Subject: Small wind turbine for 12 V battery sites

Hello,

We run telemetry masts and off-grid cabins where solar fails in winter. We need a small vertical-axis wind turbine that charges a 12 V battery. We expect to take 3,000 a year. It is a mid-priced product: it has to last, but it isn't a showpiece.

In a 10 m/s wind we want at least 50 W out of it, and 350 W at 20 m/s. It should start by itself at 3 m/s. Antennas stand close by, so the rotor may sweep no more than 700 mm across. One rigger handles it, so it may weigh 25 kg at most and stand 1.3 m tall, both with the top half metre of mast, which you supply.

Our mast is steel tube, 57.15 mm outside with a 4.5 mm wall, and 2 to 12 m high. A three-core 4 mm² rubber cable, 10.1 mm thick, comes up inside it. The site's earth wire ends in an M4 ring terminal. We supply the charge controller, which stands by the battery. It takes three phases at 3 to 30 V, and brakes by shorting them when the battery is full or the rotor reaches 900 rpm.

Sites see -30 to 50 °C, driving rain (IP54) and gusts of 50 m/s, which the braked turbine must survive. A rigger must be able to take the turbine off the mast, or change one blade, with ordinary hand tools.

You are a metalworking and moulding shop, so tooling has to pay back at this volume. Winding and assembly will be bench work by a small crew, with no automatic line.

Regards,
Purchasing, remote power

## Design

## What the wind gives and what it does to the rotor

I take a rotor about 600 mm across and 800 mm high, inside the 700 mm limit. It sweeps 0.48 m². At 10 m/s that wind carries 0.5 × 1.225 × 0.48 × 10³ = 294 W. I expect 65 W at the shaft: 1.15 N m at 540 rpm. At 20 m/s I expect 4.8 N m at 900 rpm, or 452 W.

Three load cases size the structure:

- **Spin at 900 rpm.** A blade of about 1.7 kg, with its centre of mass near 0.24 m, pulls with 1.7 × 0.24 × 94.2² = 3.6 kN.
- **Storm, braked.** 50 m/s gives 1,530 Pa. With a load coefficient of 0.8 on the swept area, that is about 600 N at the blades' mid-height.
- **Braking.** Shorted at 900 rpm, the generator holds back with an estimated 50 N m.

## Choosing the rotor and where the generator sits

| Question | Chosen | Rejected | Why it loses |
|---|---|---|---|
| Rotor | three twisted lift blades | drag drum, 700 mm | its rim runs near wind speed: 273 rpm at 10 m/s, so 65 W needs 2.3 N m, twice the generator torque |
| Blade line | helix | straight blades | each blade's whole length passes its best angle at once, so torque pulses |
| Generator | ironless stator between two magnet discs | slotted iron core | at 3 m/s the wind gives about 1.15 × 0.3² = 0.10 N m, which cogging can exceed |
| What turns | housing, round a fixed shaft | shaft, in a fixed housing | both arm levels would have to sit above the 75 mm housing, further from the bearings |
| Blade body | two hollow shells | solid moulding | about 3,900 mm² × 800 mm at 1.8 g/cm³ is 5.6 kg each, 17 kg for three |

The fixed shaft is bored, so three leads run down it into the mast without slip rings.

## Holding blades that want to fly off

Three lower arms bolt to the housing's underside and three upper arms to a column on its top. The levels are 296 mm apart, within 6 mm of being centred on the blade. Because of the helix, the blade ends pull the two levels opposite ways round, with an estimated 360 N m through the column at 900 rpm. The 31.75 × 5 mm tube has a torsional section modulus of 4,900 mm³: 73 MPa in shear.

A lower arm's root takes an estimated 2.7 kN and 97 N m. Its two M6 screws at 8 kN hold only about 2.4 kN by friction, so a hollow dowel surrounds each screw. The column has three dowels at its foot, and three 5 mm pins carry the couple across the housing seam: 360 / 0.085 / 3 = 1.4 kN each.

The arms are hardened C45. The lower is 3.42 mm thick and the upper 4.76 mm, because the blade twists the upper tab harder: at the lower arm's gauge I estimate 640 MPa there. I estimate 330 MPa in both tabs against a yield of 675.

Two M6 bolts join each tab to the blade. Each passes through a steel sleeve, so the 8 kN preload rests on 59 mm² of steel (135 MPa) and not on resin.

## A generator that starts in light wind

Each disc carries 12 magnets. The stator is 9.3 mm thick with 1.2 mm of air on each side, and I estimate 0.54 T in the gap. Nine coils make three phases in star.

Each turn is three strips of 1.4 × 0.5 mm side by side, so 11.6 A means 5.5 A/mm². Eddy loss from the sideways field grows with the square of strip width; one 4.2 mm strip would have nine times as much. A phase has 0.1 ohm, so the copper loses about 40 W cold at full output. I allow 55 W in all.

The coils are potted in epoxy. Six brass bushes in the resin screw metal to metal onto the steel hub. At 3 kN a screw, friction holds about 66 N m against the brake's 50.

## Bearings, cold and rain

In the storm the upper bearing takes 600 × 135 / 42.7 = 1.9 kN and the lower 1.3 kN. At -30 °C the aluminium seat shrinks 0.03 mm more than a 55 mm steel ring, so both bearings have C4 clearance. The lower one locates the rotor; the upper floats on a wave washer.

An O-ring closes the seam, an unsprung lip seal the shaft, and a three-hole gland the leads. The upper half has a shut top and laps over the lower half's spigot.

## Joining the mast

Two flanges meet on six M8 screws, whose heads lie sunk in the pole's flange. On the 80 mm circle their 14.5 mm counterbores leave 4.2 mm beside the pole for its weld and 3.2 mm of rim above the flange's rounded edge. M12 heads would leave 1.7 and under 1 mm. The mast cable hangs from a hook inside the pole, so the splices carry no weight.

## Pieces at 3,000 a year

| Piece | Material | Process and what it asks |
|---|---|---|
| Blade shells | SMC | pressed; drafted ribs, a bond line along the chord |
| Blade sleeves, plates | stainless 316 | sawn and ground; blanked |
| Arms | C45 | stamped, bent, hardened; constant thickness |
| Column foot, top plate, tube | S355 | turned; turned; sawn; welded |
| Housing halves | A380 | die cast; bearing seat, disc seat and seam turned in one chucking |
| Magnet discs | S235 | blanked, drilled, zinc plated |
| Magnets | NdFeB | sintered, ground, nickel plated |
| Magnet cages | PBT-GF30 | injection moulded |
| Coils | copper winding | wound on a three-pin former |
| Links | copper | bent wire |
| Stator casting | epoxy | potted under vacuum |
| Cloths, lead liner | woven glass; polyester film | die cut |
| Stator bushes | brass | turned |
| Stator hub | 11SMnPb30 | turned, broached |
| Shaft | S355 | turned, milled, ground |
| Base flange, pole flange | S235 | laser cut, turned |
| Pole, cable bar | S235 | sawn; bent |

Bearings, seals, gland, cable grip, key, circlip, shim, wave washer, dowels, pins and screws are bought.

## Building it against the magnets

1. Weld the pole, the shaft with its flange, and the column.
2. Fit bearing, dowels, magnets and disc to each housing half, and pins, lip seal and O-ring to the lower.
3. Pot the stator and screw it to its hub.
4. Slide the lower half, key and stator onto the shaft. Draw the leads down and fit the gland.
5. Fit circlip, shim and wave washer. Let the upper half down on three jack screws against about 680 N of magnet pull, then screw it up.
6. Hang the cable, splice the leads, and screw the generator to the pole.
7. Fit column, arms and bonded blades, then balance with washers under the blade nuts.

## Check against the brief

| Target | Verdict |
|---|---|
| 50 W at 10 m/s | to be tested; about 60 W expected |
| 350 W at 20 m/s | to be tested; 452 - 55 = 397 W expected at 900 rpm, but there the controller brakes, so it must hold the rotor near 850 rpm, which the buyer has yet to confirm it can: 4.8 × 89 - 55 = 372 W |
| Start at 3 m/s | to be tested; about 1.8 m/s expected, set by lip seal drag |
| 700 mm across | met, about 600 |
| 1.3 m tall | met, 1,116.5 mm without the mast sleeve, which may reach at most 183 mm below the pole's foot |
| 25 kg | open; 20 kg without the second brake and the mast sleeve, which may add 5 kg between them; to be weighed again with both |
| Mast tube, cable, earth terminal | sizes met, but the joint between the top length and the mast below is missed: a bolted sleeve must carry the storm's 428 N m there and hold the brake's 50 N m of twist, and has to be worked out. It must close on the mast over its whole grip, since 0.6 mm of play in 110 mm would let the turbine's top rock by over 6 mm |
| Three phases, 3 to 30 V | to be tested; about 22 V expected at 900 rpm without load: 397 / (1.73 × 11.6) = 19.8 V at full output, plus the 1.73 × 11.6 × 0.1 = 2 V that the winding then drops |
| 50 m/s gusts | missed until there is a mast sleeve to carry the 428 N m at the pole's foot; the pole itself sees 47 MPa there, and the blade shells still need a load test |
| -30 to 50 °C, IP54 | to be tested |
| Removal, blade change | missed until there is a second brake, for which both jobs wait; hand tools suffice: six screws, the earth terminal and three splices to cut, or four bolts; refitting needs a hand crimper and a hot-air gun, and a new blade must match the others within 3 g |
| It has to last | not shown; the tabs' 330 MPa returns with every run up to 900 rpm, and the wind load changes within each turn, so the fatigue of tabs, column welds and blade shells has to be worked out before release, and the lip seal's wear tested |
| 3,000 a year, mid price, bench work | not costed, so it isn't shown that the tooling pays back; potting and its cure are the slow step, and the number of moulds and the small crew's hours have yet to be worked out |

Weak spots that stay open:

- **The only brake is electrical.** With an open cable or dead controller in a gale, the rotor runs away. I estimate that the tabs yield near 1,290 rpm, and a blade can be thrown. The first rotor needs a spin test, and the turbine must never run without its controller. It needs a second brake that works without the controller, trips well below 1,290 rpm, and stops and holds the rotor against a 50 m/s gust, at least 4.8 × 2.5² = 30 N m. A rigger must be able to set it by hand from below the blades, before any work on the turbine.
- **On a 2 m mast the blades pass at head height**, 1.81 m up. Short masts need a fence that keeps people out of reach, sized to ISO 13857.
- A lasting 50 m/s, rather than gusts, would overheat the shorted stator. The rotor then turns too slowly to trip the second brake by speed, so that brake must also trip on the winding's heat.
- The top length of mast may resonate near 25 Hz, which three blades excite at 500 rpm. This depends on the mast and its guys, so it is checked on site. Where it shakes, guys must be moved or added and the mast checked again, since the shaking may only shift to another speed; until it is gone, the turbine stays braked.
- The upper housing's M6 bosses freeze last in the die, so first castings are sectioned there.

Second brake, mast sleeve and fence aren't in the model that follows. Release waits for the sleeve, for the fatigue sums, for the lip seal's wear test, for the blade shells' load test and for the brake, proved in the spin test against the gust's torque; short masts also wait for their fence.

design.py (build123d, millimetres) builds the pieces and their assembly, and ends with product, the parts list, where each made piece names the folder of its shop programs. Its other words: bodies: what moves as one, the first standing still; joins: how the copies of a body hold; joints: a tree, each at 0 in the pose drawn; after: joints that move first; flexible: thin and springy; cables: drawn only; order: each copy with the way it comes from, and how far; show: about six seconds of the product at work; stands: false if it is held, hung or bolted down; mounted: what a wall, door or bench holds; along: threaded on before the wire is fixed; in_place: wound, tied or threaded where it sits; carries: the load of its use; yearly: how many are made in a year; spec: the ratings, loads, sizes and flows of such a product; drives: what moves each axis; tools: tool points with their payload; harnesses: wires and cables with their ends, holds and runs, cut to length; tolerances: datums, sizes and fits that matter, by piece. Part 1 of 3:

FILE: design.py
"""Helical vertical axis wind turbine: three blades turn the housing of a coreless axial-flux generator round a fixed shaft."""

import math
from collections import namedtuple
from functools import cache

from build123d import *


UP = (Align.CENTER, Align.CENTER, Align.MIN)
DOWN = (Align.CENTER, Align.CENTER, Align.MAX)
OVER = Rot(180, 0, 0)

# Threads: pitch, tap drill, clearance hole
M4, M6, M8, M16 = 4, 6, 8, 16
THREADS = {M4: (0.7, 3.3, 4.5), M6: (1, 5, 6.6), M8: (1.25, 6.8, 9), M16: (1.5, 14.5, 16.5)}
# Plain washers ISO 7089: bore, outside, thickness
WASHERS = {M4: (4.3, 9, 0.8), M6: (6.4, 12, 1.6)}
SPRING_WASHER_D, SPRING_WASHER_T = 9.9, 1.6  # DIN 7980 M6
SINK_D = 9  # head of ISO 10642 M4
EDGE = 0.5  # chamfer on turned edges

# Pole: the top length of the mast
POLE_D, POLE_WALL = 57.15, 4.5
POLE_H = 500  # to the seam between the flanges
POLE_FLANGE_D, POLE_FLANGE_T, POLE_FLANGE_EDGE = 101, 12.7, 3
REGISTER_D, REGISTER_H, REGISTER_PLAY = 97, 2.5, 0.5  # the flange's raised face centres the turbine, with room for the zinc; jointing compound fills the seam round it
POLE_SETBACK = 5  # room for the weld inside the flange
WELD_PLAY = 0.3
BAR_D, BAR_H, BAR_BEND, BAR_HOLE = 6.35, 30, 10, 6.6  # a hook in a finger's reach of the pole's mouth, plug welded in the wall; the mast cable hangs on it
BAR_Y, BAR_Z = 8, POLE_H - 95  # its upright leg, its weld
BAR_ROOT = POLE_D / 2 - EDGE
CABLE_D, CABLE_Y = 10.1, 14  # the mast cable, under the hook
MESH_L, MESH_T, BAIL_WIRE, BAIL_R, BAIL_L = 100, 0.8, 1.5, 6, 65  # its support grip: a stocking of wire that the cable's weight draws tight, and an eye
MESH_Z = BAR_Z + (BAR_D + BAIL_WIRE) / 2 - BAIL_R - BAIL_L

# Base flange: tapped for six M8, which come from below, where a torque wrench's bit socket and extension pass beside the pole. They keep the joint shut up to 1100 N m; the storm gives 130
FLANGE_D, FLANGE_T, FLANGE_EDGE = 105, 14, 1.5
FLANGE_BORE = 34
FLANGE_CIRCLE, FLANGE_BOLTS = 80, 6
FLANGE_SINK_D, FLANGE_SINK = 14.5, 8.2  # the heads lie sunk in the pole's flange, between its weld and its rim, and the tips end flush

# Housing halves, z from the middle of the air gap outward
GENERATOR_Z = POLE_H + 99
DRUM_D, DRUM_H = 190, 17.5
BOSS_D, BOSS_H = 101, 37.5
DRAFT, CORE_DRAFT, CAST_R = 1.5, 3, 1.5
RIB_T, RIB_END, RIB_H, RIB_ROOT_R = 4, 84, 13, 1  # under the lower half
ROOF_D, ROOF_H = 178, 11.5  # the cone on the upper half
ROOF_WALL, ROOF_ROOM_IN, ROOF_ROOM_OUT, ROOF_RIBS, ROOF_RIB_T = 4, 49, 76, 12, 3  # cored out from inside
HUB_CIRCLE, HUB_SCREWS, HUB_TAP = 84, 6, 18.3  # M6 in both housing faces, and through the column's top plate
ARM_START = 180 / HUB_SCREWS  # each arm lies between two screws
DOWEL_D, DOWEL_BORE, DOWEL_L, DOWEL_DEPTH = 8, 6.2, 9, 6  # hollow dowels: round both screws of each lower arm, and round every second screw of the column, which so fits only where the arms line up
DOWEL_SEAT_D, DOWEL_EYE_D, DOWEL_GAP = DOWEL_D - 0.02, DOWEL_D + 0.1, 0.5
ARM_EYE_D = DOWEL_D + 0.2  # with room for the quench and the zinc
SEAM = 0.1  # each half stops this short of the middle
RIM_BORE, FLOOR_Z = 176.6, 13.7
SPIGOT_D, SPIGOT_H, SPIGOT_PLAY = 183, 5, 0.06
ORING_BORE, ORING_CORD, ORING_Z = 180, 1.5, 2
ORING_GROOVE_D, ORING_GROOVE_W = 180.6, 2
RIM_CIRCLE, RIM_SCREWS, RIM_START = 170, 6, 30  # M4 from below
RIM_BOSS_D, RIM_SINK_D, RIM_SINK, RIM_TAP = 10, 8, 5.2, 7.8
SCREW_SEAL = (4.5, 7, 1)  # the screws stand inside the O-ring, so each head has a bonded seal
JACKS, JACK_START, JACK_TAP = 3, 15, 9  # M4 for jack screws, which part the halves against the magnets' pull of 680 N; plugged in service
JACK_SEAT_D, JACK_SEAT = 2.8, 8  # a cored hole in each pad of the upper half takes the jack screw's cone point
PIN_START, PIN_D, PIN_L, PIN_DEPTH = JACK_START + 60, 5, 14, 8  # between the jacks, three pins carry the arms' couple across the seam, and clock the halves
PIN_SEAT_D, PIN_EYE_D = PIN_D - 0.02, PIN_D + 0.1
PIN_BOSS_CORE = (6, 11)  # behind each pin: across, deep
SEAT_WALL, CORE_OUT, CORE_TOP, CORE_CORNER = 3.2, 47, 34.5, 3  # pockets between the screw bosses
HUB_BOSS_W, HUB_BOSS_KNEE, WEB_T, DISC_BOSS_D = 12, 38.5, 2, 9  # with the draft, 3 of wall or more stand round each dowel
HUB_BOSS_CORE = (HUB_CIRCLE, 7.4, 5.5)  # before each M6 thread: circle, across, deep; reamed out where a dowel sits
DISC_BOSS_CORE = (66, 7.3, 9.5)  # behind each of the disc's threads: circle, across, deep
LOWER_WEB_CORE, UPPER_WEB_CORE = (58, 5.5, 9), (57, 4.5, 6.5)  # where the webs meet the seat: circle, across, deep
PILOT_D, PILOT_H, PILOT_GAP = 50, 3.3, 0.3  # centres the column, whose bare foot is bedded in jointing compound

# Magnet discs: 12 poles of N42SH, north facing south across the stator, 0.54 T in the gap
STATOR_T, AIR_GAP = 9.3, 1.2
POLES, MAGNET_T = 12, 5
MAGNET_IN, MAGNET_OUT, MAGNET_NARROW, MAGNET_WIDE, MAGNET_CORNER = 38.5, 70, 17, 32, 1.5
DISC_D, DISC_BORE, DISC_T, DISC_PLAY = 148, 50, 3.42, 0.4
DISC_CIRCLE, DISC_SCREWS, DISC_START, DISC_TAP = 67, 6, 30, 10
CAGE_D, CAGE_BORE, CAGE_T, CAGE_PLAY = 147.5, 84, 4, 0.2  # spaces the magnets, and backs their glue against the spin
PEGS, PEG_CIRCLE, PEG_D, PEG_H, PEG_ROOT, PEG_PLAY = 3, 140, 3, 3, 1, 0.3  # a north pole follows each peg, so that like discs attract in every position
DISC_Z = STATOR_T / 2 + AIR_GAP + MAGNET_T
DISC_SEAT = DISC_Z + DISC_T

# Stator: 9 coils in star, laid in a mould between two glass cloths with their links, leads and bushes, and potted under vacuum in one pour of class F epoxy
STATOR_D, STATOR_PLAY = 156, 0.2
BEAD_BORE, BEAD_T, BEAD_R = 145.5, STATOR_T + 2, 1  # outside the magnets the rim is thicker, and covers the links and their joints by 1.2
COILS, COIL_TURNS, COIL_STRIP = 9, 42, (1.4, 0.5)  # enamelled strip, wound from its middle into two layers, so that both ends lie outside
COIL_STRANDS = 3  # narrow strips in hand, edge to edge, against eddy currents; they are joined at the coil's ends only, and the same one lies uppermost in both layers, which evens their voltages
COIL_PITCH = 360 / COILS
CLOTH_T, CLOTH_D, CLOTH_BORE = 0.3, BEAD_BORE, 68  # the cloths keep the coils off the mould
FEED_W, FEED_END = 2, 48  # through a notch in each cloth, the resin runs over a coil's nose into its eye
COIL_LEG, COIL_T = 11.7, STATOR_T - 2 * CLOTH_T
EYE_R, EYE_IN, EYE_OUT, EYE_SPREAD = 3, 46.2, 59.1, 4.7  # the winding former: three pins
WIRE_D, LINK_COAT, LINK_R, LINK_BEND = 1.7, 0.1, 75.4, 10  # links round the rim, insulated up to their laps
LINK_Z, LEAD_Z = 3.5, -1.3  # current enters each coil by its lower layer and leaves by its upper one, so each series link slopes down
LINK_SPAN = 3 * COIL_PITCH
LINK_SLOPE = math.degrees(math.atan(LINK_Z / LINK_R / math.sin(math.radians(LINK_SPAN / 2))))
SOLDERED = 0.03  # each link is soldered along the bared outer turn of one layer, and sinks this far into the coil
LEAD_D, STRANDS_D, LEAD_GRIP, LEAD_LAP = 2.6, 2.2, 3, 7  # each lead is lapped on the end of its coil's own strip, bound with wire and soldered; the resin grips its etched jacket
SIDE_LEAD_X, STRIP_BEND, LEAD_BEND = 24.5, 2, 6.8  # two leads come into the notch from its sides, the third from its end
NOTCH_X, NOTCH_W, NOTCH_R = 27.5, 20, 1.5  # the leads stand up in this notch, bent to twice their diameter, while the stator slides on; a draw wire then takes them down the open shaft
LINER_X, LINER_L, LINER_T, LINER_BEND = 15.2, 5.5, 0.35, 0.7  # keeps the leads off the edges of the hub's slot
STATOR_CIRCLE, STATOR_SCREW_ANGLES = 56, [k * COIL_PITCH for k in range(2, 8)]  # between the coils' noses, where no lead is, so the stator fits one way only
BUSH_D, BUSH_L, BUSH_WAIST_D, BUSH_WAIST = 7.938, 10, 7, 2  # screwed to the hub, metal on metal, the bushes take the brake's torque: 420 N at most on one, 6 MPa on the resin
STATOR_SEAT = STATOR_T / 2 - BUSH_L

# Bearings (bore, outside, width, over the inner ring) and seal. The bearings' own seals don't touch, and the lip has no spring, so that a light wind starts the rotor
LOWER_BEARING = (30, 55, 13, 38)  # 6006-2RZ/C4, locates the rotor
UPPER_BEARING = (25, 52, 15, 33.6)  # 6205-2RZ/C4, floats on its journal
BEARING_Z = DISC_SEAT + 0.1  # the magnet discs keep the outer rings in
SEAT_TIGHT, JOURNAL_PLAY = 0.02, 0.01  # the outer rings turn, so they have the tight fit, and retaining compound for when the aluminium is hot; clearance C4 keeps the balls free when it is cold
SHOULDER_BORE, BEARING_RELIEF = 47, 2
SEAL_D, SEAL_OD, SEAL_W = 38, 48, 4  # type VC, pressed in from outside with its lip toward the weather; it runs on hard chrome
SEAL_Z = BOSS_H - 1.5  # set by the step of the pressing tool

# Shaft, z from the middle of the air gap
NECK_D, NECK_GAP = 47, 2
FLANGE_Z = POLE_H - GENERATOR_Z
STUB_D, STUB_OUT = FLANGE_BORE - SPIGOT_PLAY, 14  # through the base flange, welded underneath
SHAFT_FOOT = FLANGE_Z - STUB_OUT
SHAFT_TOP = BEARING_Z + UPPER_BEARING[2] + 0.5
NECK_TOP, SHOULDER_Z = -BOSS_H - NECK_GAP, -BEARING_Z - LOWER_BEARING[2]
JOURNALS = (LOWER_BEARING[0] - JOURNAL_PLAY, UPPER_BEARING[0] - JOURNAL_PLAY)
SEAL_LEAD_D, SEAL_LEAD, SEAL_LEAD_R = SEAL_D - 3, 4, 3  # the lip's lead-in to DIN 3760, blended into the land; its small end is the bearing's abutment
LAND_R, CENTRE_D, BORE_TOP = 1.5, 5, -1
RELIEF, RELIEF_W = 0.25, 0.8  # run-out for the grinding wheel
GLAND_TAP, GLAND_H, GLAND_CIRCLE = 10, 21, 4.6  # M16 x 1.5, with a hole in its insert for each lead
WINDOW_W, WINDOW_L, WINDOW_Z = 13, 19, -3  # the leads' way into the bore
KEY_L, KEY_B, KEY_H, KEY_SUNK, KEY_PROUD, KEY_Z = 20, 8, 7, 4, 3.3, -3.5  # DIN 6885 A
CLIP_T, CLIP_GROOVE_D, CLIP_GROOVE_W, CLIP_LAND = 1.5, 28.6, 1.6, 2.2  # DIN 471 30
SHIM_D, SHIM_T, WAVE_T, WAVE_H = 35, 1, 0.4, 1.2  # pressed to this height, the wave washer preloads both bearings with 60 N
SHIM_Z = BEARING_Z - WAVE_H - SHIM_T
CLIP_Z = SHIM_Z - CLIP_LAND - CLIP_GROOVE_W
EARTH_Z, EARTH_TAP, EARTH_SPOT_D, EARTH_SPOT = -63, 8, 10, 0.6  # the site's earth conductor goes between the two washers

# Stator hub
SLEEVE_BORE, SLEEVE_D, SLEEVE_NOSE_D, SLEEVE_NOSE = LOWER_BEARING[0] + 0.02, 41, 36, 1
STATOR_FLANGE_D, STATOR_FLANGE_T = 65, 4.1

# Column: the blades' overhanging ends pull the two levels of arms opposite ways, and twist it with up to 360 N m at 900 rpm, which is 130 MPa in the tube
COLUMN_Z = GENERATOR_Z + BOSS_H
COLUMN_H = 216.5
TUBE_D, TUBE_WALL = 31.75, 5
FOOT_D, FOOT_T, FOOT_HUB_D, FOOT_HUB_H = 104, 10, 46, 12
TOP_D, TOP_T, TOP_HUB_D, TOP_HUB_H = 110, 7, 40, 9
HUB_DRAFT, HUB_ROOT_R = 5, 1.5
SOCKET_D, SOCKET_FLOOR, VENT_D = TUBE_D + WELD_PLAY, 4, 20
TOP_DOWEL_CIRCLE, TOP_DOWEL_SPREAD = 66, 42  # the top plate needs all its thickness for the threads, so two dowels stand beside each upper arm's screws

# Arms: quenched and tempered after bending. The blade's long upper end twists the upper tab, so that arm is a gauge thicker. Both tabs carry 330 MPa at 900 rpm, and yield at 675
ARM_HRC = 30
LOWER_ARM_T, UPPER_ARM_T = 3.42, 4.76
ARM_ROOT_W, ARM_TIP_W, ARM_GAP = 62, 50, 1
LOWER_ARM_BORE, UPPER_ARM_BORE = 50, 36
TAB_END, TAB_CORNER, BOLT_PITCH = 9, 4, 29  # the tab ends this far past its bolts
TAB_NOTCH_W, TAB_NOTCH, TAB_NOTCH_R = 7.5, 5, 2.5  # in the end of the lower tab
# Each level: height, angle from the blade's middle, reach to the tab's face, skew of the tab, way the tab is bent, thickness, inner radius of the bend, and the bolts' offset from the middle of the strip
Arm = namedtuple("Arm", "z angle reach skew way t bend offset")
LOWER_ARM = Arm(GENERATOR_Z - BOSS_H - LOWER_ARM_T / 2, 12, 255, 6, -1, LOWER_ARM_T, 6.5, 14)
UPPER_ARM = Arm(COLUMN_Z + COLUMN_H + UPPER_ARM_T / 2, -18, 245, 0, 1, UPPER_ARM_T, 9, 17.5)
ARMS = (LOWER_ARM, UPPER_ARM)

# Blades: a left-hand helix, nose first when the rotor turns clockwise seen from above. The three of a rotor are matched within 3 g, and it is then balanced on its own bearings by washers under the blade nuts.
BLADES, BLADE_ANGLE = 3, 236
HOUSING_ANGLE = BLADE_ANGLE + LOWER_ARM.angle + ARM_START
BLADE_Z, BLADE_H = POLE_H - 187, 800
CHORD, NOSE_R, TAIL_R = 180, 5, 2.5
SPAN = CHORD - NOSE_R - TAIL_R  # from the nose's centre to the tail's
STATIONS = (12, 42, 85, 130)  # behind the nose's centre
# The outer (1) and the inner (-1) flank: height over the chord at each station
FLANK = {1: (11, 16, 16.2, 11.8), -1: (11, 15, 13, 7.8)}
# Nose, then tail: the centre's place behind the nose's and over the chord, the radius, and the slope of each flank there
BLADE_EDGES = ((0, 0, NOSE_R, {1: 33, -1: 33}), (SPAN, 0, TAIL_R, {1: -16, -1: -7}))
# At foot, middle and top: radius and angle of the nose's centre, and the chord's twist
NOSE_RADIUS, NOSE_ANGLE, TWIST = (289, 287, 247.5), (20.7, -21.4, -65.4), (49.7, -0.2, -48.8)
BLADE_SECTIONS = 13
BLADE_END = [(0, 0.12, 3.5), (2, 0.66, 3.2), (6, 1, 0)]  # rounded ends: from the end, share of the thickness, crown
GRIP = 23  # from the pad under the tab to the pocket's floor
POCKET_L, POCKET_W, POCKET_SHIFT, POCKET_SLOPE, POCKET_CORNER, POCKET_BLEND = 65, 21, -2, 40, 2, 2
PAD_L, PAD_W, PAD_H, PAD_SLOPE = 54, 22, 11, 30
NIB_W, NIB_H, NIB_Y, NIB_SLOPE = 4.5, 2.5, -7.6, 20  # on the lower pad; it stands in that tab's notch, so a blade goes on one way up only
# Two pressed shells, bonded along the chord. The skins are thickest at the bolts, and carry 25 MPa at 900 rpm, 40 in the pockets' corners
SKIN_THIN, SKIN_THICK, SKIN_RUN = 1.5, 2.8, 150
SEAT_SKIN, SHELL_DRAFT = 5, 1
GLUE_LINE, LIP_LINE, LIP_W, LIP_END = 0.5, 0.1, 1.3, 3  # the shells close on a narrow lip round the outline; lands, spar, ribs and bosses stand back by the glue line
LOCATOR_Z, LOCATOR_BOSS_D, LOCATOR_D, LOCATOR_H = 150, 11, 5, 7  # on the spar, so far from each end, a pin of the inner shell enters the outer one
LOCATOR_PLAY, LOCATOR_SLOT = 0.2, 1  # the upper socket is a slot that points at the lower one
ROOM_NOSE, ROOM_TAIL, ROOM_FLANK, ROOM_END = 0, 167, (0.115, 0.91), 9  # between the glue lands: behind the nose's centre, the share of the flank at even skin, and from each end
SPAR_U, SPAR_T, SPAR_START, SPAR_REACH = 80, 4, 50, 35  # ribs of both shells meet as a spar
BOLT_BOSS_L, BOLT_BOSS_T, CROSS_RIB_T = 56, 16, 2.5  # and as a solid boss round each pair of bolts, with a rib to nose and tail
DRAIN_D, DRAINS = 3, (30, 135)  # half-round notches through cross ribs and foot, so far behind the nose's centre
LIMITER_D, LIMITER_WALL, LIMITER_HOLE = 11.112, 2.1, 11.4  # a sleeve, ground to length and bonded flush with the unpainted pad, takes each bolt's preload off the resin, at 135 MPa
PLATE_T, PLATE_INSET, PLATE_PLAY = 1.9, 1, 0.4  # a plate bonded flush into each pocket's floor, and painted over, spreads the bolts' pull over boss and skin
PLATE_BED = 0.15  # the bonding cradle squeezes pad and floor to their distance, so the glue line takes up the mouldings' scatter, and the plate comes down on the sleeves
PLATE_L, PLATE_W = (size - 2 * PLATE_INSET - PLATE_PLAY for size in (POCKET_L, POCKET_W))


def polar(r, angle, z=0.0):
    return Vector(r * math.cos(math.radians(angle)), r * math.sin(math.radians(angle)), z)


def lean(height, angle):
    return height * math.tan(math.radians(angle))


def ring_of(circle, count, start=0.0):
    return [Rot(0, 0, start + 360 * k / count) * Pos(circle / 2, 0, 0) for k in range(count)]


def turned(profile):
    """A body of revolution about Z from its corners: (r, z), or (r, z, radius) where it is rounded."""
    with BuildPart(mode=Mode.PRIVATE) as body:
        with BuildSketch(Plane.XZ) as half:
            with BuildLine():
                Polyline(*(corner[:2] for corner in profile), close=True)
            make_face()
            for r, z, radius in (corner for corner in profile if len(corner) == 3):
                fillet(half.vertices().sort_by_distance((r, z, 0))[0], radius)
        revolve(axis=Axis.Z)
    return body.part


def tapped_hole(d, depth):
    """A blind thread from z = 0 downward, with its tap drill and the drill's point."""
    pitch, drill, _ = THREADS[d]
    floor = depth + 1.5 * pitch
    return turned([(0, 0), (d / 2, 0), (d / 2, -depth), (drill / 2, -depth), (drill / 2, -floor), (0, -floor - 0.3 * drill)])


# Blade: origin on the rotor's axis at the blade's foot. Both shells leave their moulds along X; side 1 is the outer one.


def chord_plane(z):
    """The level plane at z with its origin in the nose's centre, X along the chord and Y toward the rotor's axis."""
    t = z / BLADE_H
    radius, angle, twist = (a * (1 - t) * (1 - 2 * t) + 4 * b * t * (1 - t) + c * t * (2 * t - 1) for a, b, c in (NOSE_RADIUS, NOSE_ANGLE, TWIST))
    return Plane(polar(radius, angle, z), x_dir=polar(1, 90 + twist), z_dir=(0, 0, 1))


def blade_point(z, u, height=0.0, crown=0.0):
    """u behind the nose's centre and height outside the chord; crown arches the section upward."""
    return chord_plane(z + 4 * crown * u * (SPAN - u) / SPAN**2).from_local_coords((u, -height))


def skin_at(z):
    """The skin swells from each side toward each pair of bolts."""
    away = min(SKIN_RUN, *(abs(z - pad_plane(arm).origin.Z) for arm in ARMS))
    return SKIN_THIN + (SKIN_THICK - SKIN_THIN) * math.cos(math.pi / 2 * away / SKIN_RUN) ** 2


def airfoil(z, skin=0.0, share=1.0, crown=0.0):
    """Nose, outer flank, tail and inner flank at height z, each of them skin inside the blade's surface."""
    plane = chord_plane(z)
    centres = [(blade_point(z, u, height), (r - skin) * share) for u, height, r, _ in BLADE_EDGES]
    arch, flanks = Vector(0, 0, 4 * crown / SPAN), []
    for side in (1, -1):
        along, out = plane.x_dir, plane.y_dir * -side
        rise, fall = (lean(share, slopes[side]) for *_, slopes in BLADE_EDGES)
        start, end = (centre + (out - along * slope).normalized() * r for (centre, r), slope in zip(centres, (rise, fall)))
        points = [start, *(blade_point(z, u, side * (h - skin) * share, crown) for u, h in zip(STATIONS, FLANK[side])), end]
        flanks.append(Edge.make_spline(points, [along + out * rise + arch, along + out * fall - arch], parameters=[-NOSE_R / 2, *STATIONS, SPAN], scale=False))
    outer, inner = flanks
    return [Edge.make_tangent_arc(inner @ 0, -(inner % 0), outer @ 0), outer, Edge.make_tangent_arc(outer @ 1, outer % 1, inner @ 1), inner]


def levels(first):
    return [first + (BLADE_H - 2 * first) * k / (BLADE_SECTIONS - 1) for k in range(BLADE_SECTIONS)]


def twisted_body():
    """The airfoil lofted up the helix between two rounded ends."""
    foot = [airfoil(z, 0, share, -crown) for z, share, crown in BLADE_END]
    middle = [airfoil(z) for z in levels(BLADE_END[-1][0])]
    top = [airfoil(BLADE_H - z, 0, share, crown) for z, share, crown in reversed(BLADE_END)]
    faces = [face for rows in (foot, middle, top) for face in Shell.make_loft([Wire(row) for row in rows]).faces()]
    for nose, outer, tail, inner in (foot[0], top[-1]):
        faces += [Face(Wire([arc, Edge.make_line(arc @ 1, arc @ 0)])) for arc in (nose, tail)]
        faces.append(Face.make_surface_from_curves(outer, inner))
    return Solid(Shell(faces))


def beside_seam(side, shift, margin=30):
    """A block on one side of the seam, which follows the chord, shifted along the pull, and leaves nose and tail square to the pull."""
    chords = [[blade_point(z, u) + Vector(shift, 0) for u in (0, SPAN)] for z in levels(-margin)]
    back = side * (max(side * end.X for chord in chords for end in chord) + margin)
    near, far = min(nose.Y for nose, _ in chords) - margin, max(tail.Y for _, tail in chords) + margin
    return Solid.make_loft([Wire.make_polygon([(nose.X, near, nose.Z), nose, tail, (tail.X, far, nose.Z), (back, far, nose.Z), (back, near, nose.Z)]) for nose, tail in chords])


def room_section(z, side):
    """The inside of one skin, with a ramp down past the seam at nose and tail."""
    flank = airfoil(z, skin_at(z))[2 - side].trim(*ROOM_FLANK)
    nose, tail = (blade_point(z, u, -side) for u in (ROOM_NOSE, ROOM_TAIL))
    return Wire([Edge.make_line(nose, flank @ 0), flank, Edge.make_line(flank @ 1, tail), Edge.make_line(tail, nose)])


def spar_section(z, side):
    """The spar stands along the pull. It thickens, and its ends spread, toward the skin."""
    spread = (2 * z - BLADE_H) / (BLADE_H - 2 * SPAR_START)
    corners = ((-SPAR_REACH, -1), (SPAR_REACH, -1), (SPAR_REACH, 1), (-SPAR_REACH, 1))
    return Wire.make_polygon([blade_point(z + spread * lean(side * x, SHELL_DRAFT), SPAR_U) + Vector(x, s * (SPAR_T / 2 + lean(side * x, SHELL_DRAFT))) for x, s in corners])


def locator_planes():
    """In the seam, on the spar: Z along the pull, X from one locator toward the other."""
    low, high = (blade_point(z, SPAR_U) for z in (LOCATOR_Z, BLADE_H - LOCATOR_Z))
    return [Plane(at, x_dir=(0, high.Y - low.Y, high.Z - low.Z), z_dir=(1, 0, 0)) for at in (low, high)]


def locator_bosses(side):
    r, flare = LOCATOR_BOSS_D / 2, lean(side * SPAR_REACH, SHELL_DRAFT)
    return [Solid.make_cone(r - flare, r + flare, 2 * SPAR_REACH, plane.offset(-SPAR_REACH)) for plane in locator_planes()]


def locator_pins():
    r, taper = LOCATOR_D / 2, lean(LOCATOR_H, CORE_DRAFT)
    pin = turned([(0, -LOCATOR_H), (r + taper, -LOCATOR_H), (r - taper, LOCATOR_H, r / 2), (0, LOCATOR_H)])
    return [plane.location * pin for plane in locator_planes()]


def locator_sockets():
    sockets = []
    for plane, slot in zip(locator_planes(), (0, LOCATOR_SLOT)):
        with BuildPart(mode=Mode.PRIVATE) as socket:
            for x in (-LOCATOR_H, LOCATOR_H + 2 * GLUE_LINE):
                d = LOCATOR_D + LOCATOR_PLAY - 2 * lean(x, CORE_DRAFT)
                with BuildSketch(plane.offset(x)):
                    SlotOverall(d + slot, d) if slot else Circle(d / 2)
            loft(ruled=True)
        sockets.append(socket.part)
    return sockets


def glue_bed():
    """What the inner shell's side of the seam stands back, inside the lip."""
    sections = []
    for z in levels(LIP_END):
        nose, tail = (blade_point(z, u) for u in (0, SPAN))
        seam = [nose - Vector(0, NOSE_R - LIP_W), nose, tail, tail + Vector(0, TAIL_R - LIP_W)]
        sections.append(Wire.make_polygon([*(at + Vector(LIP_LINE / 2 - GLUE_LINE, 0) for at in seam), *(at + Vector(GLUE_LINE, 0) for at in reversed(seam))]))
    return Solid.make_loft(sections)


def cross_rib(arm, side, length, thickness):
    """Level, centred between an arm's bolts, and drafted along the pull."""
    middle = Plane(pad_plane(arm).offset(GRIP / 2).origin, x_dir=(0, 1, 0), z_dir=(side, 0, 0))
    with BuildPart(mode=Mode.PRIVATE) as rib:
        for x in (-2 * GRIP, 2 * GRIP):
            with BuildSketch(middle.offset(x)):
                SlotOverall(length + 2 * lean(x, SHELL_DRAFT), thickness + 2 * lean(x, SHELL_DRAFT))
        loft(ruled=True)
    return rib.part


def tab_plane(arm):
    """The outer face of an arm's tab, between its bolts, in the arm's coordinates: Z points into the blade, Y up."""
    return Plane((arm.reach, 0, arm.way * arm.offset), x_dir=polar(1, 90 + arm.skew), z_dir=polar(1, arm.skew))


def pad_plane(arm):
    """The same face in the blade's coordinates."""
    return Plane(Pos(0, 0, arm.z - BLADE_Z) * Rot(0, 0, arm.angle) * tab_plane(arm).location)


def flared(plane, length, width, slope, depth):
    """A pad or pocket: a rounded rectangle on the plane that widens by slope over depth."""
    with BuildPart(mode=Mode.PRIVATE) as body:
        for offset in (0, depth):
            grow = lean(abs(offset), slope)
            with BuildSketch(plane.offset(offset)):
                RectangleRounded(length + 2 * grow, width + 2 * grow, POCKET_CORNER + grow / 4)
        loft(ruled=True)
    return body.part


def pocket_plane(arm, depth=GRIP):
    return Plane(pad_plane(arm).location * Pos(POCKET_SHIFT, 0, depth))


@cache
def blade_room(side):
    """The hollow of one shell, between its lands, ribs and bosses."""
    with BuildPart(mode=Mode.PRIVATE) as room:
        add(Solid.make_loft([room_section(z, side) for z in levels(0)]))
        for z, way in ((ROOM_END, 1), (BLADE_H - ROOM_END, -1)):
            split(bisect_by=Plane(blade_point(z, SPAN / 2), z_dir=(-lean(side, SHELL_DRAFT), 0, way)))
        add(Solid.make_loft([spar_section(z, side) for z in levels(SPAR_START)]), mode=Mode.SUBTRACT)
        add(locator_bosses(side), mode=Mode.SUBTRACT)
        for arm in ARMS:
            seat = pocket_plane(arm, GRIP - SEAT_SKIN if side > 0 else SEAT_SKIN)
            add(flared(seat, POCKET_L + SEAT_SKIN, POCKET_W + SEAT_SKIN, POCKET_SLOPE, side * GRIP), mode=Mode.SUBTRACT)
            add(cross_rib(arm, side, BOLT_BOSS_L, BOLT_BOSS_T), mode=Mode.SUBTRACT)
            add(cross_rib(arm, side, 2 * CHORD, CROSS_RIB_T), mode=Mode.SUBTRACT)
    return room.part


def drains():
    """Upright rods in the seam: through both cross ribs on each side of the spar, and through the foot."""
    places = [(pad_plane(arm).origin.Z, u) for arm in ARMS for u in DRAINS] + [(ROOM_END / 2, DRAINS[0])]
    ends = [(blade_point(z - ROOM_END, u), blade_point(z + ROOM_END, u)) for z, u in places]
    return [Solid.make_cylinder(DRAIN_D / 2, (top - foot).length, Plane(foot, z_dir=top - foot)) for foot, top in ends]


@cache
def blade_body():
    """The outside, with a pocket for each pair of nuts and a pad for each tab."""
    with BuildPart(mode=Mode.PRIVATE) as body:
        add(twisted_body())
        add([flared(pocket_plane(arm), POCKET_L, POCKET_W, POCKET_SLOPE, GRIP) for arm in ARMS], mode=Mode.SUBTRACT)
        fillet([edge for face in body.faces() for mouth in face.inner_wires() for edge in mouth.edges()], POCKET_BLEND)
        add([flared(pad_plane(arm), PAD_L, PAD_W, PAD_SLOPE, PAD_H) for arm in ARMS])
        add([flared(pocket_plane(arm, GRIP - PLATE_T - PLATE_BED), POCKET_L - 2 * PLATE_INSET, POCKET_W - 2 * PLATE_INSET, NIB_SLOPE, 2 * PLATE_T) for arm in ARMS], mode=Mode.SUBTRACT)
        add(flared(Plane(pad_plane(LOWER_ARM).location * Pos(0, NIB_Y, -NIB_H)), NIB_W, NIB_W, NIB_SLOPE, 2 * NIB_H))
    return body.part


def blade_shell(side):
    with BuildPart() as shell:
        add(blade_body())
        add(beside_seam(side, side * LIP_LINE / 2), mode=Mode.INTERSECT)
        if side > 0:
            add(locator_sockets(), mode=Mode.SUBTRACT)
        else:
            add(glue_bed(), mode=Mode.SUBTRACT)
            add(locator_pins())
        add(blade_room(side), mode=Mode.SUBTRACT)
        add(drains(), mode=Mode.SUBTRACT)
        with Locations(*map(pad_plane, ARMS)):
            with GridLocations(BOLT_PITCH, 0, 2, 1):
                Hole(LIMITER_HOLE / 2, 2 * GRIP)
    return shell.part


def make_blade_outer_shell():
    return blade_shell(1)


def make_blade_inner_shell():
    return blade_shell(-1)


def make_blade_sleeve():
    return tube(LIMITER_D, LIMITER_WALL, GRIP - PLATE_T)


def make_blade_plate():
    with BuildPart() as plate:
        with BuildSketch():
            with Locations((POCKET_SHIFT, 0)):
                RectangleRounded(PLATE_L, PLATE_W, POCKET_CORNER)
            with GridLocations(BOLT_PITCH, 0, 2, 1):
                Circle(THREADS[M6][2] / 2, mode=Mode.SUBTRACT)
        extrude(amount=PLATE_T)
    return plate.part


# Arms: origin on the rotor's axis in the middle of the strip. Three roots close to a ring.


def arm_tip(arm):
    """Level, with its origin in the tab's outer face and X square to it."""
    return Plane((arm.reach, 0, 0), x_dir=polar(1, arm.skew), z_dir=(0, 0, 1))


def dowel_eyes(arm):
    circle, spread = (HUB_CIRCLE, ARM_START) if arm == LOWER_ARM else (TOP_DOWEL_CIRCLE, TOP_DOWEL_SPREAD)
    return [polar(circle / 2, s * spread) for s in (-1, 1)]


def arm_outline(arm):
    """From the root to the start of the bend."""
    corner = ARM_GAP + lean(ARM_ROOT_W / 2, 90 - 180 / BLADES)
    end = [arm_tip(arm).from_local_coords((-arm.bend - arm.t, s * ARM_TIP_W / 2)) for s in (-1, 1)]
    with BuildSketch(mode=Mode.PRIVATE) as flat:
        with BuildLine():
            Polyline((ARM_GAP, 0), (corner, -ARM_ROOT_W / 2), *end, (corner, ARM_ROOT_W / 2), close=True)
        make_face()
        Circle((LOWER_ARM_BORE if arm == LOWER_ARM else UPPER_ARM_BORE) / 2, mode=Mode.SUBTRACT)
        fillet(flat.vertices().sort_by(Axis.X)[:4], 2)
        with PolarLocations(HUB_CIRCLE / 2, HUB_SCREWS, ARM_START):
            Circle(THREADS[M6][2] / 2, mode=Mode.SUBTRACT)
        with Locations(*dowel_eyes(arm)):
            Circle(ARM_EYE_D / 2, mode=Mode.SUBTRACT)
    return flat.sketch


def arm_strip(arm):
    tip, half, outside = arm_tip(arm), arm.t / 2, arm.bend + arm.t
    knee, end = arm.bend + half, arm.offset + TAB_END
    with BuildPart() as strip:
        extrude(arm_outline(arm), amount=half, both=True)
        with BuildSketch(Plane(tip.origin, x_dir=tip.x_dir, z_dir=tip.y_dir * -arm.way)):
            with BuildLine():
                RadiusArc((-outside, -half), (0, knee), -outside)
                Polyline((0, knee), (0, end), (-arm.t, end), (-arm.t, knee))
                RadiusArc((-arm.t, knee), (-outside, half), arm.bend)
                Line((-outside, half), (-outside, -half))
            make_face()
        extrude(amount=ARM_TIP_W / 2, both=True)
        fillet(strip.faces().sort_by(Axis.Z)[-1 if arm.way > 0 else 0].edges().sort_by(SortBy.LENGTH)[:2], TAB_CORNER)
        with Locations(tab_plane(arm)):
            with GridLocations(BOLT_PITCH, 0, 2, 1):
                Hole(THREADS[M6][2] / 2, 2 * arm.t)
    return strip.part


def make_lower_arm():
    with BuildPart() as arm:
        add(arm_strip(LOWER_ARM))
        with BuildSketch(tab_plane(LOWER_ARM)):
            with Locations((0, -TAB_END)):
                RectangleRounded(TAB_NOTCH_W, 2 * TAB_NOTCH, TAB_NOTCH_R)
        extrude(amount=-LOWER_ARM_T, mode=Mode.SUBTRACT)
    return arm.part


def make_upper_arm():
    return arm_strip(UPPER_ARM)


# Column: each flange has its bolting face on z = 0 and a socket for the tube.


def flange_back(d, t, hub_d, hub_h):
    """From the socket's mouth over the hub to the rim."""
    top = t + hub_h
    return [(SOCKET_D / 2 + EDGE, top), (hub_d / 2 - lean(hub_h, HUB_DRAFT), top, hub_h / 4), (hub_d / 2, t, HUB_ROOT_R), (d / 2 - EDGE, t), (d / 2, t - EDGE)]


def flange_socket(top):
    return [(SOCKET_D / 2, SOCKET_FLOOR), (SOCKET_D / 2, top - EDGE)]


def foot_face():
    """From the rim over the pilot to the vent."""
    pilot, low = (PILOT_D - SPIGOT_PLAY) / 2, PILOT_GAP - PILOT_H
    return [(FOOT_D / 2, EDGE), (FOOT_D / 2 - EDGE, 0), (pilot, 0), (pilot, low + EDGE), (pilot - EDGE, low), (VENT_D / 2, low)]


def make_column_foot():
    with BuildPart() as foot:
        add(turned([*flange_back(FOOT_D, FOOT_T, FOOT_HUB_D, FOOT_HUB_H), *foot_face(), (VENT_D / 2, SOCKET_FLOOR), *flange_socket(FOOT_T + FOOT_HUB_H)]))
        with PolarLocations(HUB_CIRCLE / 2, HUB_SCREWS):
            Hole(THREADS[M6][2] / 2)
        with PolarLocations(HUB_CIRCLE / 2, BLADES):
            Cylinder(DOWEL_EYE_D / 2, DOWEL_L - DOWEL_DEPTH + DOWEL_GAP, align=UP, mode=Mode.SUBTRACT)
    return foot.part


def top_dowels():
    """As seen from above, on the assembled column."""
    return [eye.rotate(Axis.Z, ARM_START + 360 * k / BLADES) for k in range(BLADES) for eye in dowel_eyes(UPPER_ARM)]


def make_column_top_plate():
    with BuildPart() as plate:
        add(turned([*flange_back(TOP_D, TOP_T, TOP_HUB_D, TOP_HUB_H), (TOP_D / 2, EDGE), (TOP_D / 2 - EDGE, 0), (0, 0), (0, SOCKET_FLOOR), *flange_socket(TOP_T + TOP_HUB_H)]))
        with PolarLocations(HUB_CIRCLE / 2, HUB_SCREWS):
            Hole(M6 / 2)
        with Locations(*((seat.X, -seat.Y) for seat in top_dowels())):
            Hole(DOWEL_SEAT_D / 2)
    return plate.part


def tube(d, wall, length):
    with BuildPart(mode=Mode.PRIVATE) as pipe:
        with BuildSketch():
            Circle(d / 2)
            Circle(d / 2 - wall, mode=Mode.SUBTRACT)
        extrude(amount=length)
    return pipe.part


def make_column_tube():
    return tube(TUBE_D, TUBE_WALL, COLUMN_H - 2 * SOCKET_FLOOR)


# Housing: z = 0 in the middle of the air gap, the boss toward +z; the lower half is turned over.


def drafted_core(outline, start, top):
    with BuildPart(mode=Mode.PRIVATE) as core:
        extrude(Pos(0, 0, start) * outline, amount=top - start, dir=(0, 0, 1))
        draft(core.faces().sort_by(Axis.Z)[1:-1], Plane.XY.offset(start), CORE_DRAFT)
        fillet(core.edges().group_by(Axis.Z)[-1], CAST_R)
    return core.part


def drum_core(roofed):
    """The room for the stator, between the bosses of the rim screws, and those of jack screws and pins."""
    with BuildSketch(mode=Mode.PRIVATE) as room:
        Circle(RIM_BORE / 2)
        for count, start in ((RIM_SCREWS, RIM_START), (2 * JACKS, -JACK_START if roofed else JACK_START)):
            with PolarLocations(RIM_CIRCLE / 2, count, start):
                Circle(RIM_BOSS_D / 2, mode=Mode.SUBTRACT)
        fillet(room.vertices(), CORE_CORNER)
    return drafted_core(room.sketch, (SPIGOT_H if roofed else -SPIGOT_H) - 1, FLOOR_Z)


def boss_core(bearing):
    """A pocket round the bearing: between two bosses for M6, and past one for M4."""
    inner = bearing[1] / 2 + SEAT_WALL
    with BuildSketch(mode=Mode.PRIVATE) as ring:
        Circle(CORE_OUT)
        Circle(inner, mode=Mode.SUBTRACT)
        with PolarLocations(0, HUB_SCREWS):
            flank = [(inner - 1, WEB_T / 2), ((HUB_CIRCLE - HUB_BOSS_W) / 2, WEB_T / 2), (HUB_BOSS_KNEE, HUB_BOSS_W / 2), (CORE_OUT + 1, HUB_BOSS_W / 2)]
            Polygon(*((x, -y) for x, y in flank), *reversed(flank), align=None, mode=Mode.SUBTRACT)
        with PolarLocations(DISC_CIRCLE / 2, DISC_SCREWS, DISC_START):
            Circle(DISC_BOSS_D / 2, mode=Mode.SUBTRACT)
        fillet(ring.vertices(), CORE_CORNER)
    return drafted_core(ring.faces()[0], FLOOR_Z - 1, CORE_TOP)


def roof_core():
    """A pocket under the cone, between two ribs."""
    start = Plane.XY.offset(FLOOR_Z - 1)
    flank = [(x, lean(x, 180 / ROOF_RIBS) - ROOF_RIB_T / 2) for x in (ROOF_ROOM_IN, ROOF_ROOM_OUT)]
    with BuildPart(mode=Mode.PRIVATE) as core:
        with BuildSketch(start):
            Polygon(*((x, -y) for x, y in flank), *reversed(flank), align=None)
        extrude(amount=CORE_TOP - FLOOR_Z, taper=CORE_DRAFT)
        split(bisect_by=Plane((ROOF_D / 2, 0, DRUM_H - ROOF_WALL), z_dir=(ROOF_H, 0, (ROOF_D - BOSS_D) / 2)), keep=Keep.BOTTOM)
        fillet(core.edges().sort_by(Axis.Z)[4:], CAST_R)
    return core.part


def housing_rib():
    with BuildPart(mode=Mode.PRIVATE) as rib:
        with BuildSketch(Plane.XY.offset(FLOOR_Z + 1)):
            with Locations((CORE_OUT, 0)):
                Rectangle(DRUM_D / 2 - CORE_OUT, RIB_T, align=(Align.MIN, Align.CENTER))
        extrude(amount=BOSS_H - DRUM_H, taper=DRAFT)
        split(bisect_by=Plane((RIB_END, 0, DRUM_H), z_dir=(RIB_H, 0, RIB_END - BOSS_D / 2)), keep=Keep.BOTTOM)
    return rib.part


def core_pin(d, depth, draft=CORE_DRAFT):
    """A drafted blind hole from z = 0 downward."""
    return turned([(0, 1), (d / 2 + lean(1, draft), 1), (d / 2 - lean(depth, draft), -depth, d / 5), (0, -depth)])


def housing_skin(roofed, joint=SEAM, face=BOSS_H):
    """The cast outside, from the joint to the boss's face; roofed: a cone in place of ribs."""
    roof = ROOF_H * roofed
    drum = [(DRUM_D / 2 - lean(joint, DRAFT), joint), (DRUM_D / 2 - lean(DRUM_H, DRAFT), DRUM_H, CAST_R)]
    boss = [(BOSS_D / 2 + lean(BOSS_H - DRUM_H - roof, DRAFT), DRUM_H + roof, CAST_R), (BOSS_D / 2 + lean(BOSS_H - face, DRAFT), face)]
    return drum + [(ROOF_D / 2, DRUM_H)] * roofed + boss


def housing_half(profile, roofed):
    """The solid round body with its ribs, less the cores."""
    with BuildPart(mode=Mode.PRIVATE) as half:
        add(turned(profile))
        if roofed:
            with PolarLocations(0, ROOF_RIBS):
                add(roof_core(), mode=Mode.SUBTRACT)
            with Locations(Pos(0, 0, SPIGOT_H) * OVER):
                with PolarLocations(RIM_CIRCLE / 2, JACKS, JACK_START):
                    add(core_pin(JACK_SEAT_D, JACK_SEAT, DRAFT), mode=Mode.SUBTRACT)
        else:
            with PolarLocations(0, HUB_SCREWS):
                add(housing_rib())
            fillet(half.edges(Select.NEW), RIB_ROOT_R)
            with Locations((0, 0, DRUM_H)):
                with PolarLocations(RIM_CIRCLE / 2, JACKS, PIN_START):
                    add(core_pin(*PIN_BOSS_CORE), mode=Mode.SUBTRACT)
        add(drum_core(roofed), mode=Mode.SUBTRACT)
        with PolarLocations(0, HUB_SCREWS):
            add(boss_core(UPPER_BEARING if roofed else LOWER_BEARING), mode=Mode.SUBTRACT)
        # Bosses and webs are cored out from the face.
        with Locations((0, 0, BOSS_H)):
            for (circle, d, depth), start in ((DISC_BOSS_CORE, DISC_START), (HUB_BOSS_CORE, 0), (UPPER_WEB_CORE if roofed else LOWER_WEB_CORE, 0)):
                with PolarLocations(circle / 2, HUB_SCREWS, start):
                    add(core_pin(d, depth), mode=Mode.SUBTRACT)
    return half.part


def disc_seat():
    """Corners of the magnet disc's register, from the open side."""
    register = (DISC_D + DISC_PLAY) / 2
    return [(register, DISC_Z), (register, DISC_SEAT)]


def bearing_seat(bearing):
    """Corners of a seat from its lead-in to its shoulder."""
    r, top = (bearing[1] - SEAT_TIGHT) / 2, BEARING_Z + bearing[2]
    return [(r + 0.4, DISC_SEAT), (r, DISC_SEAT + 1), (r, top)]


def upper_bore():
    top = BEARING_Z + UPPER_BEARING[2]
    return [*bearing_seat(UPPER_BEARING), (SHOULDER_BORE / 2, top), (SHOULDER_BORE / 2, top + BEARING_RELIEF, 0.5), (0, top + BEARING_RELIEF)]


def lower_bore():
    r, top = SEAL_OD / 2, BEARING_Z + LOWER_BEARING[2]
    return [*bearing_seat(LOWER_BEARING), (r, top), (r, BOSS_H - 1), (r + 0.4, BOSS_H)]


def pilot_recess():
    return [(PILOT_D / 2 + EDGE, BOSS_H), (PILOT_D / 2, BOSS_H - EDGE), (PILOT_D / 2, BOSS_H - PILOT_H), (0, BOSS_H - PILOT_H)]


def rim_socket():
    """In the upper half, from the O-ring's lead-in to the face on which the halves meet."""
    r = SPIGOT_D / 2
    return [(r + 0.4, SEAM), (r, 1), (r, SPIGOT_H), (STATOR_D / 2, SPIGOT_H)]


def rim_spigot():
    """On the lower half, from the face on which the halves meet to the seam."""
    r = (SPIGOT_D - SPIGOT_PLAY) / 2
    return [(STATOR_D / 2, -SPIGOT_H), (r - EDGE, -SPIGOT_H), (r, EDGE - SPIGOT_H), (r, SEAM)]


def housing_threads():
    """For column or arms outside, and for the magnet disc inside."""
    outer, inner = tapped_hole(M6, HUB_TAP), tapped_hole(M4, DISC_TAP)
    return ([Pos(0, 0, BOSS_H) * place * outer for place in ring_of(HUB_CIRCLE, HUB_SCREWS)]
            + [Pos(0, 0, DISC_SEAT) * OVER * place * inner for place in ring_of(DISC_CIRCLE, DISC_SCREWS, DISC_START)])


def make_upper_housing():
    with BuildPart() as housing:
        add(housing_half([*reversed(housing_skin(True) + pilot_recess()), *rim_socket(), *disc_seat(), *upper_bore()], roofed=True))
        chamfer(housing.faces().sort_by(Axis.Z)[-1].outer_wire().edges(), EDGE)
        add(housing_threads(), mode=Mode.SUBTRACT)
        add([Pos(0, 0, SPIGOT_H) * OVER * place * tapped_hole(M4, RIM_TAP) for place in ring_of(RIM_CIRCLE, RIM_SCREWS, RIM_START)], mode=Mode.SUBTRACT)
        with Locations((0, 0, BOSS_H)):
            with PolarLocations(HUB_CIRCLE / 2, BLADES):
                Hole(DOWEL_SEAT_D / 2, DOWEL_DEPTH)
        with Locations((0, 0, SPIGOT_H)):
            with PolarLocations(RIM_CIRCLE / 2, JACKS, -PIN_START):
                Cylinder(PIN_EYE_D / 2, PIN_L - PIN_DEPTH + 2 * DOWEL_GAP, align=UP, mode=Mode.SUBTRACT)
    return housing.part

def make_lower_housing():
    with BuildPart() as housing:
        add(housing_half([*reversed(rim_spigot() + housing_skin(False)), *disc_seat(), *lower_bore()], roofed=False))
        chamfer(housing.faces().sort_by(Axis.Z)[-1].outer_wire().edges(), EDGE)
        add(housing_threads(), mode=Mode.SUBTRACT)
        with Locations((0, 0, BOSS_H)):
            with PolarLocations(HUB_CIRCLE / 2, HUB_SCREWS):
                Hole(DOWEL_SEAT_D / 2, DOWEL_DEPTH)
        with Locations((0, 0, -SPIGOT_H)):
            with PolarLocations(RIM_CIRCLE / 2, JACKS, PIN_START):
                Cylinder(PIN_SEAT_D / 2, PIN_DEPTH + DOWEL_GAP, align=UP, mode=Mode.SUBTRACT)
        with Locations((0, 0, -ORING_Z - ORING_GROOVE_W / 2)):
            add(washer(ORING_GROOVE_D, DRUM_D, ORING_GROOVE_W), mode=Mode.SUBTRACT)
        with Locations((0, 0, DRUM_H)):
            with PolarLocations(RIM_CIRCLE / 2, RIM_SCREWS, RIM_START):
                CounterBoreHole(THREADS[M4][2] / 2, RIM_SINK_D / 2, RIM_SINK)
            with PolarLocations(RIM_CIRCLE / 2, JACKS, JACK_START):
                CounterBoreHole(M4 / 2, RIM_SINK_D / 2, RIM_SINK)
                with Locations((0, 0, -RIM_SINK - JACK_TAP)):
                    Cylinder(THREADS[M4][2] / 2, DRUM_H, align=DOWN, mode=Mode.SUBTRACT)
    return housing.part


def make_magnet_disc():
    """The back iron; the magnets' side is z = 0."""
    with BuildPart() as disc:
        Cylinder(DISC_D / 2, DISC_T, align=DOWN)
        Hole(DISC_BORE / 2)
        with PolarLocations(DISC_CIRCLE / 2, DISC_SCREWS, DISC_START):
            CounterSinkHole(THREADS[M4][2] / 2, SINK_D / 2, counter_sink_angle=90)
        with PolarLocations(PEG_CIRCLE / 2, PEGS):
            CounterSinkHole(PEG_D / 2, PEG_D / 2 + PEG_ROOT, counter_sink_angle=90)
    return disc.part


def pole_face(play=0.0):
    half = (MAGNET_OUT - MAGNET_IN) / 2
    with BuildSketch(mode=Mode.PRIVATE) as face:
        Polygon((-half, -MAGNET_NARROW / 2), (half, -MAGNET_WIDE / 2), (half, MAGNET_WIDE / 2), (-half, MAGNET_NARROW / 2), align=None)
        fillet(face.vertices(), MAGNET_CORNER)
        if play:
            offset(amount=play)
    return face.sketch


def make_magnet():
    with BuildPart() as magnet:
        extrude(pole_face(), amount=MAGNET_T)
        chamfer(magnet.edges().filter_by(Plane.XY), 0.3)
    return magnet.part


def make_magnet_cage():
    """A rim with a spoke between each two magnets; it lies on the disc at z = 0."""
    with BuildPart() as cage:
        with BuildSketch() as crown:
            Circle(CAGE_D / 2)
            Circle(CAGE_BORE / 2, mode=Mode.SUBTRACT)
            with PolarLocations((MAGNET_IN + MAGNET_OUT) / 2, POLES, 180 / POLES):
                add(pole_face(CAGE_PLAY), mode=Mode.SUBTRACT)
            fillet(crown.vertices().filter_by(lambda tip: Vector(tip).length < CAGE_BORE / 2 + 0.1 and abs(tip.Y) > 0.1), 1)
        extrude(amount=CAGE_T)
        draft(cage.faces().sort_by(Axis.Z)[1:-1], Plane.XY, DRAFT)
        peg = (PEG_D - PEG_PLAY) / 2
        with PolarLocations(PEG_CIRCLE / 2, PEGS):
            add(turned([(0, 0), (peg, 0), (peg - lean(PEG_H, 1), -PEG_H, EDGE), (0, -PEG_H)]))
        fillet(cage.edges().filter_by(GeomType.CIRCLE).filter_by(lambda root: math.isclose(root.radius, peg)), PEG_ROOT)
    return cage.part


# Stator: origin on the axis in the middle of the air gap; the leads leave on the +x side.


def round_the_former(reach):
    with BuildSketch(mode=Mode.PRIVATE) as outline:
        Polygon((EYE_IN, 0), (EYE_OUT, -EYE_SPREAD), (EYE_OUT, EYE_SPREAD), align=None)
        offset(amount=reach)
    return outline.sketch


def make_coil():
    with BuildPart() as coil:
        extrude(round_the_former(EYE_R + COIL_LEG), amount=COIL_T / 2, both=True)
        extrude(round_the_former(EYE_R), amount=STATOR_T, both=True, mode=Mode.SUBTRACT)
    return coil.part


def lead_planes():
    """Where the leads of U, V and W come out of the resin into the notch; Z points into the resin."""
    return [Plane((SIDE_LEAD_X, -NOTCH_W / 2, LEAD_Z), z_dir=(0, -1, 0)), Plane((NOTCH_X, 0, LEAD_Z), z_dir=(1, 0, 0)), Plane((SIDE_LEAD_X, NOTCH_W / 2, LEAD_Z), z_dir=(0, 1, 0))]


def first_coil(k):
    """The strip of its lower layer runs on from the flank, between two coils' noses, and ends along the lead."""
    wide, thick = COIL_STRIP
    way, beside = k - 1, (STRANDS_D + thick) / 2
    start = Vector(EYE_IN, beside).rotate(Axis.Z, way * COIL_PITCH)
    with BuildSketch(mode=Mode.PRIVATE) as end:
        with BuildLine():
            if way:
                x = SIDE_LEAD_X + beside
                FilletPolyline(start, (x, start.Y - lean(start.X - x, way * COIL_PITCH)), (x, way * (NOTCH_W / 2 + LEAD_GRIP)), radius=STRIP_BEND)
            else:
                Line(start, (NOTCH_X + LEAD_GRIP, beside))
        trace(line_width=thick)
    with BuildPart() as coil:
        add(make_coil())
        extrude(COIL_PLACES[k].inverse() * Pos(0, 0, -COIL_T / 2) * end.sketch, amount=COIL_STRANDS * wide, dir=(0, 0, 1))
    return coil.part


def make_first_coil_u():
    return first_coil(0)


def make_first_coil_v():
    return first_coil(1)


def make_first_coil_w():
    return first_coil(2)


def cloth_bore():
    notch = ((CLOTH_BORE / 2, -1), (FEED_END, -1), (FEED_END, 1), (CLOTH_BORE / 2, 1))
    return [(place * Pos(x, s * FEED_W / 2)).position for place in COIL_PLACES for x, s in notch]


def make_stator_cloth():
    with BuildPart() as cloth:
        with BuildSketch():
            Circle(CLOTH_D / 2)
            Polygon(*cloth_bore(), align=None, mode=Mode.SUBTRACT)
        extrude(amount=CLOTH_T)
    return cloth.part


def make_stator_bush():
    """The waist keys it in the resin."""
    with BuildPart() as bush:
        Cylinder(BUSH_D / 2, BUSH_L, align=UP)
        Hole(THREADS[M4][2] / 2)
        with Locations((0, 0, (BUSH_L - BUSH_WAIST) / 2)):
            add(washer(BUSH_WAIST_D, 2 * BUSH_D, BUSH_WAIST), mode=Mode.SUBTRACT)
    return bush.part


def bent_wire(path, d=WIRE_D):
    with BuildPart() as wire:
        with BuildSketch(Plane(path @ 0, x_dir=(0, 0, 1), z_dir=path % 0)):
            Circle(d / 2)
        sweep(path=path)
    return wire.part


def link_path(span, slope=0.0):
    """Lapped along the back of the coil on +x, round the rim, and lapped on the coil that stands span degrees on. It is bent flat, and wider by what its slope takes."""
    back = EYE_OUT + EYE_R + COIL_LEG + WIRE_D / 2 - SOLDERED
    chord, wider = polar(1, span / 2 + 90), 1 / math.cos(math.radians(slope)) - 1
    start, knee = (p + chord * p.dot(chord) * wider for p in (Vector(back, WIRE_D / 2), Vector(back, math.sqrt(LINK_R**2 - back**2))))
    far_knee, end = (Vector(p.X, -p.Y).rotate(Axis.Z, span) for p in (knee, start))
    with BuildSketch(mode=Mode.PRIVATE) as fan:
        with BuildLine():
            ThreePointArc(knee, polar(LINK_R, span / 2), far_knee)
            Polyline(far_knee, end, (0, 0), start, knee)
        make_face()
        fillet(fan.vertices().sort_by_distance((0, 0, 0))[-2:], LINK_BEND)
    return Wire(fan.edges().sort_by_distance((0, 0, 0))[2:])
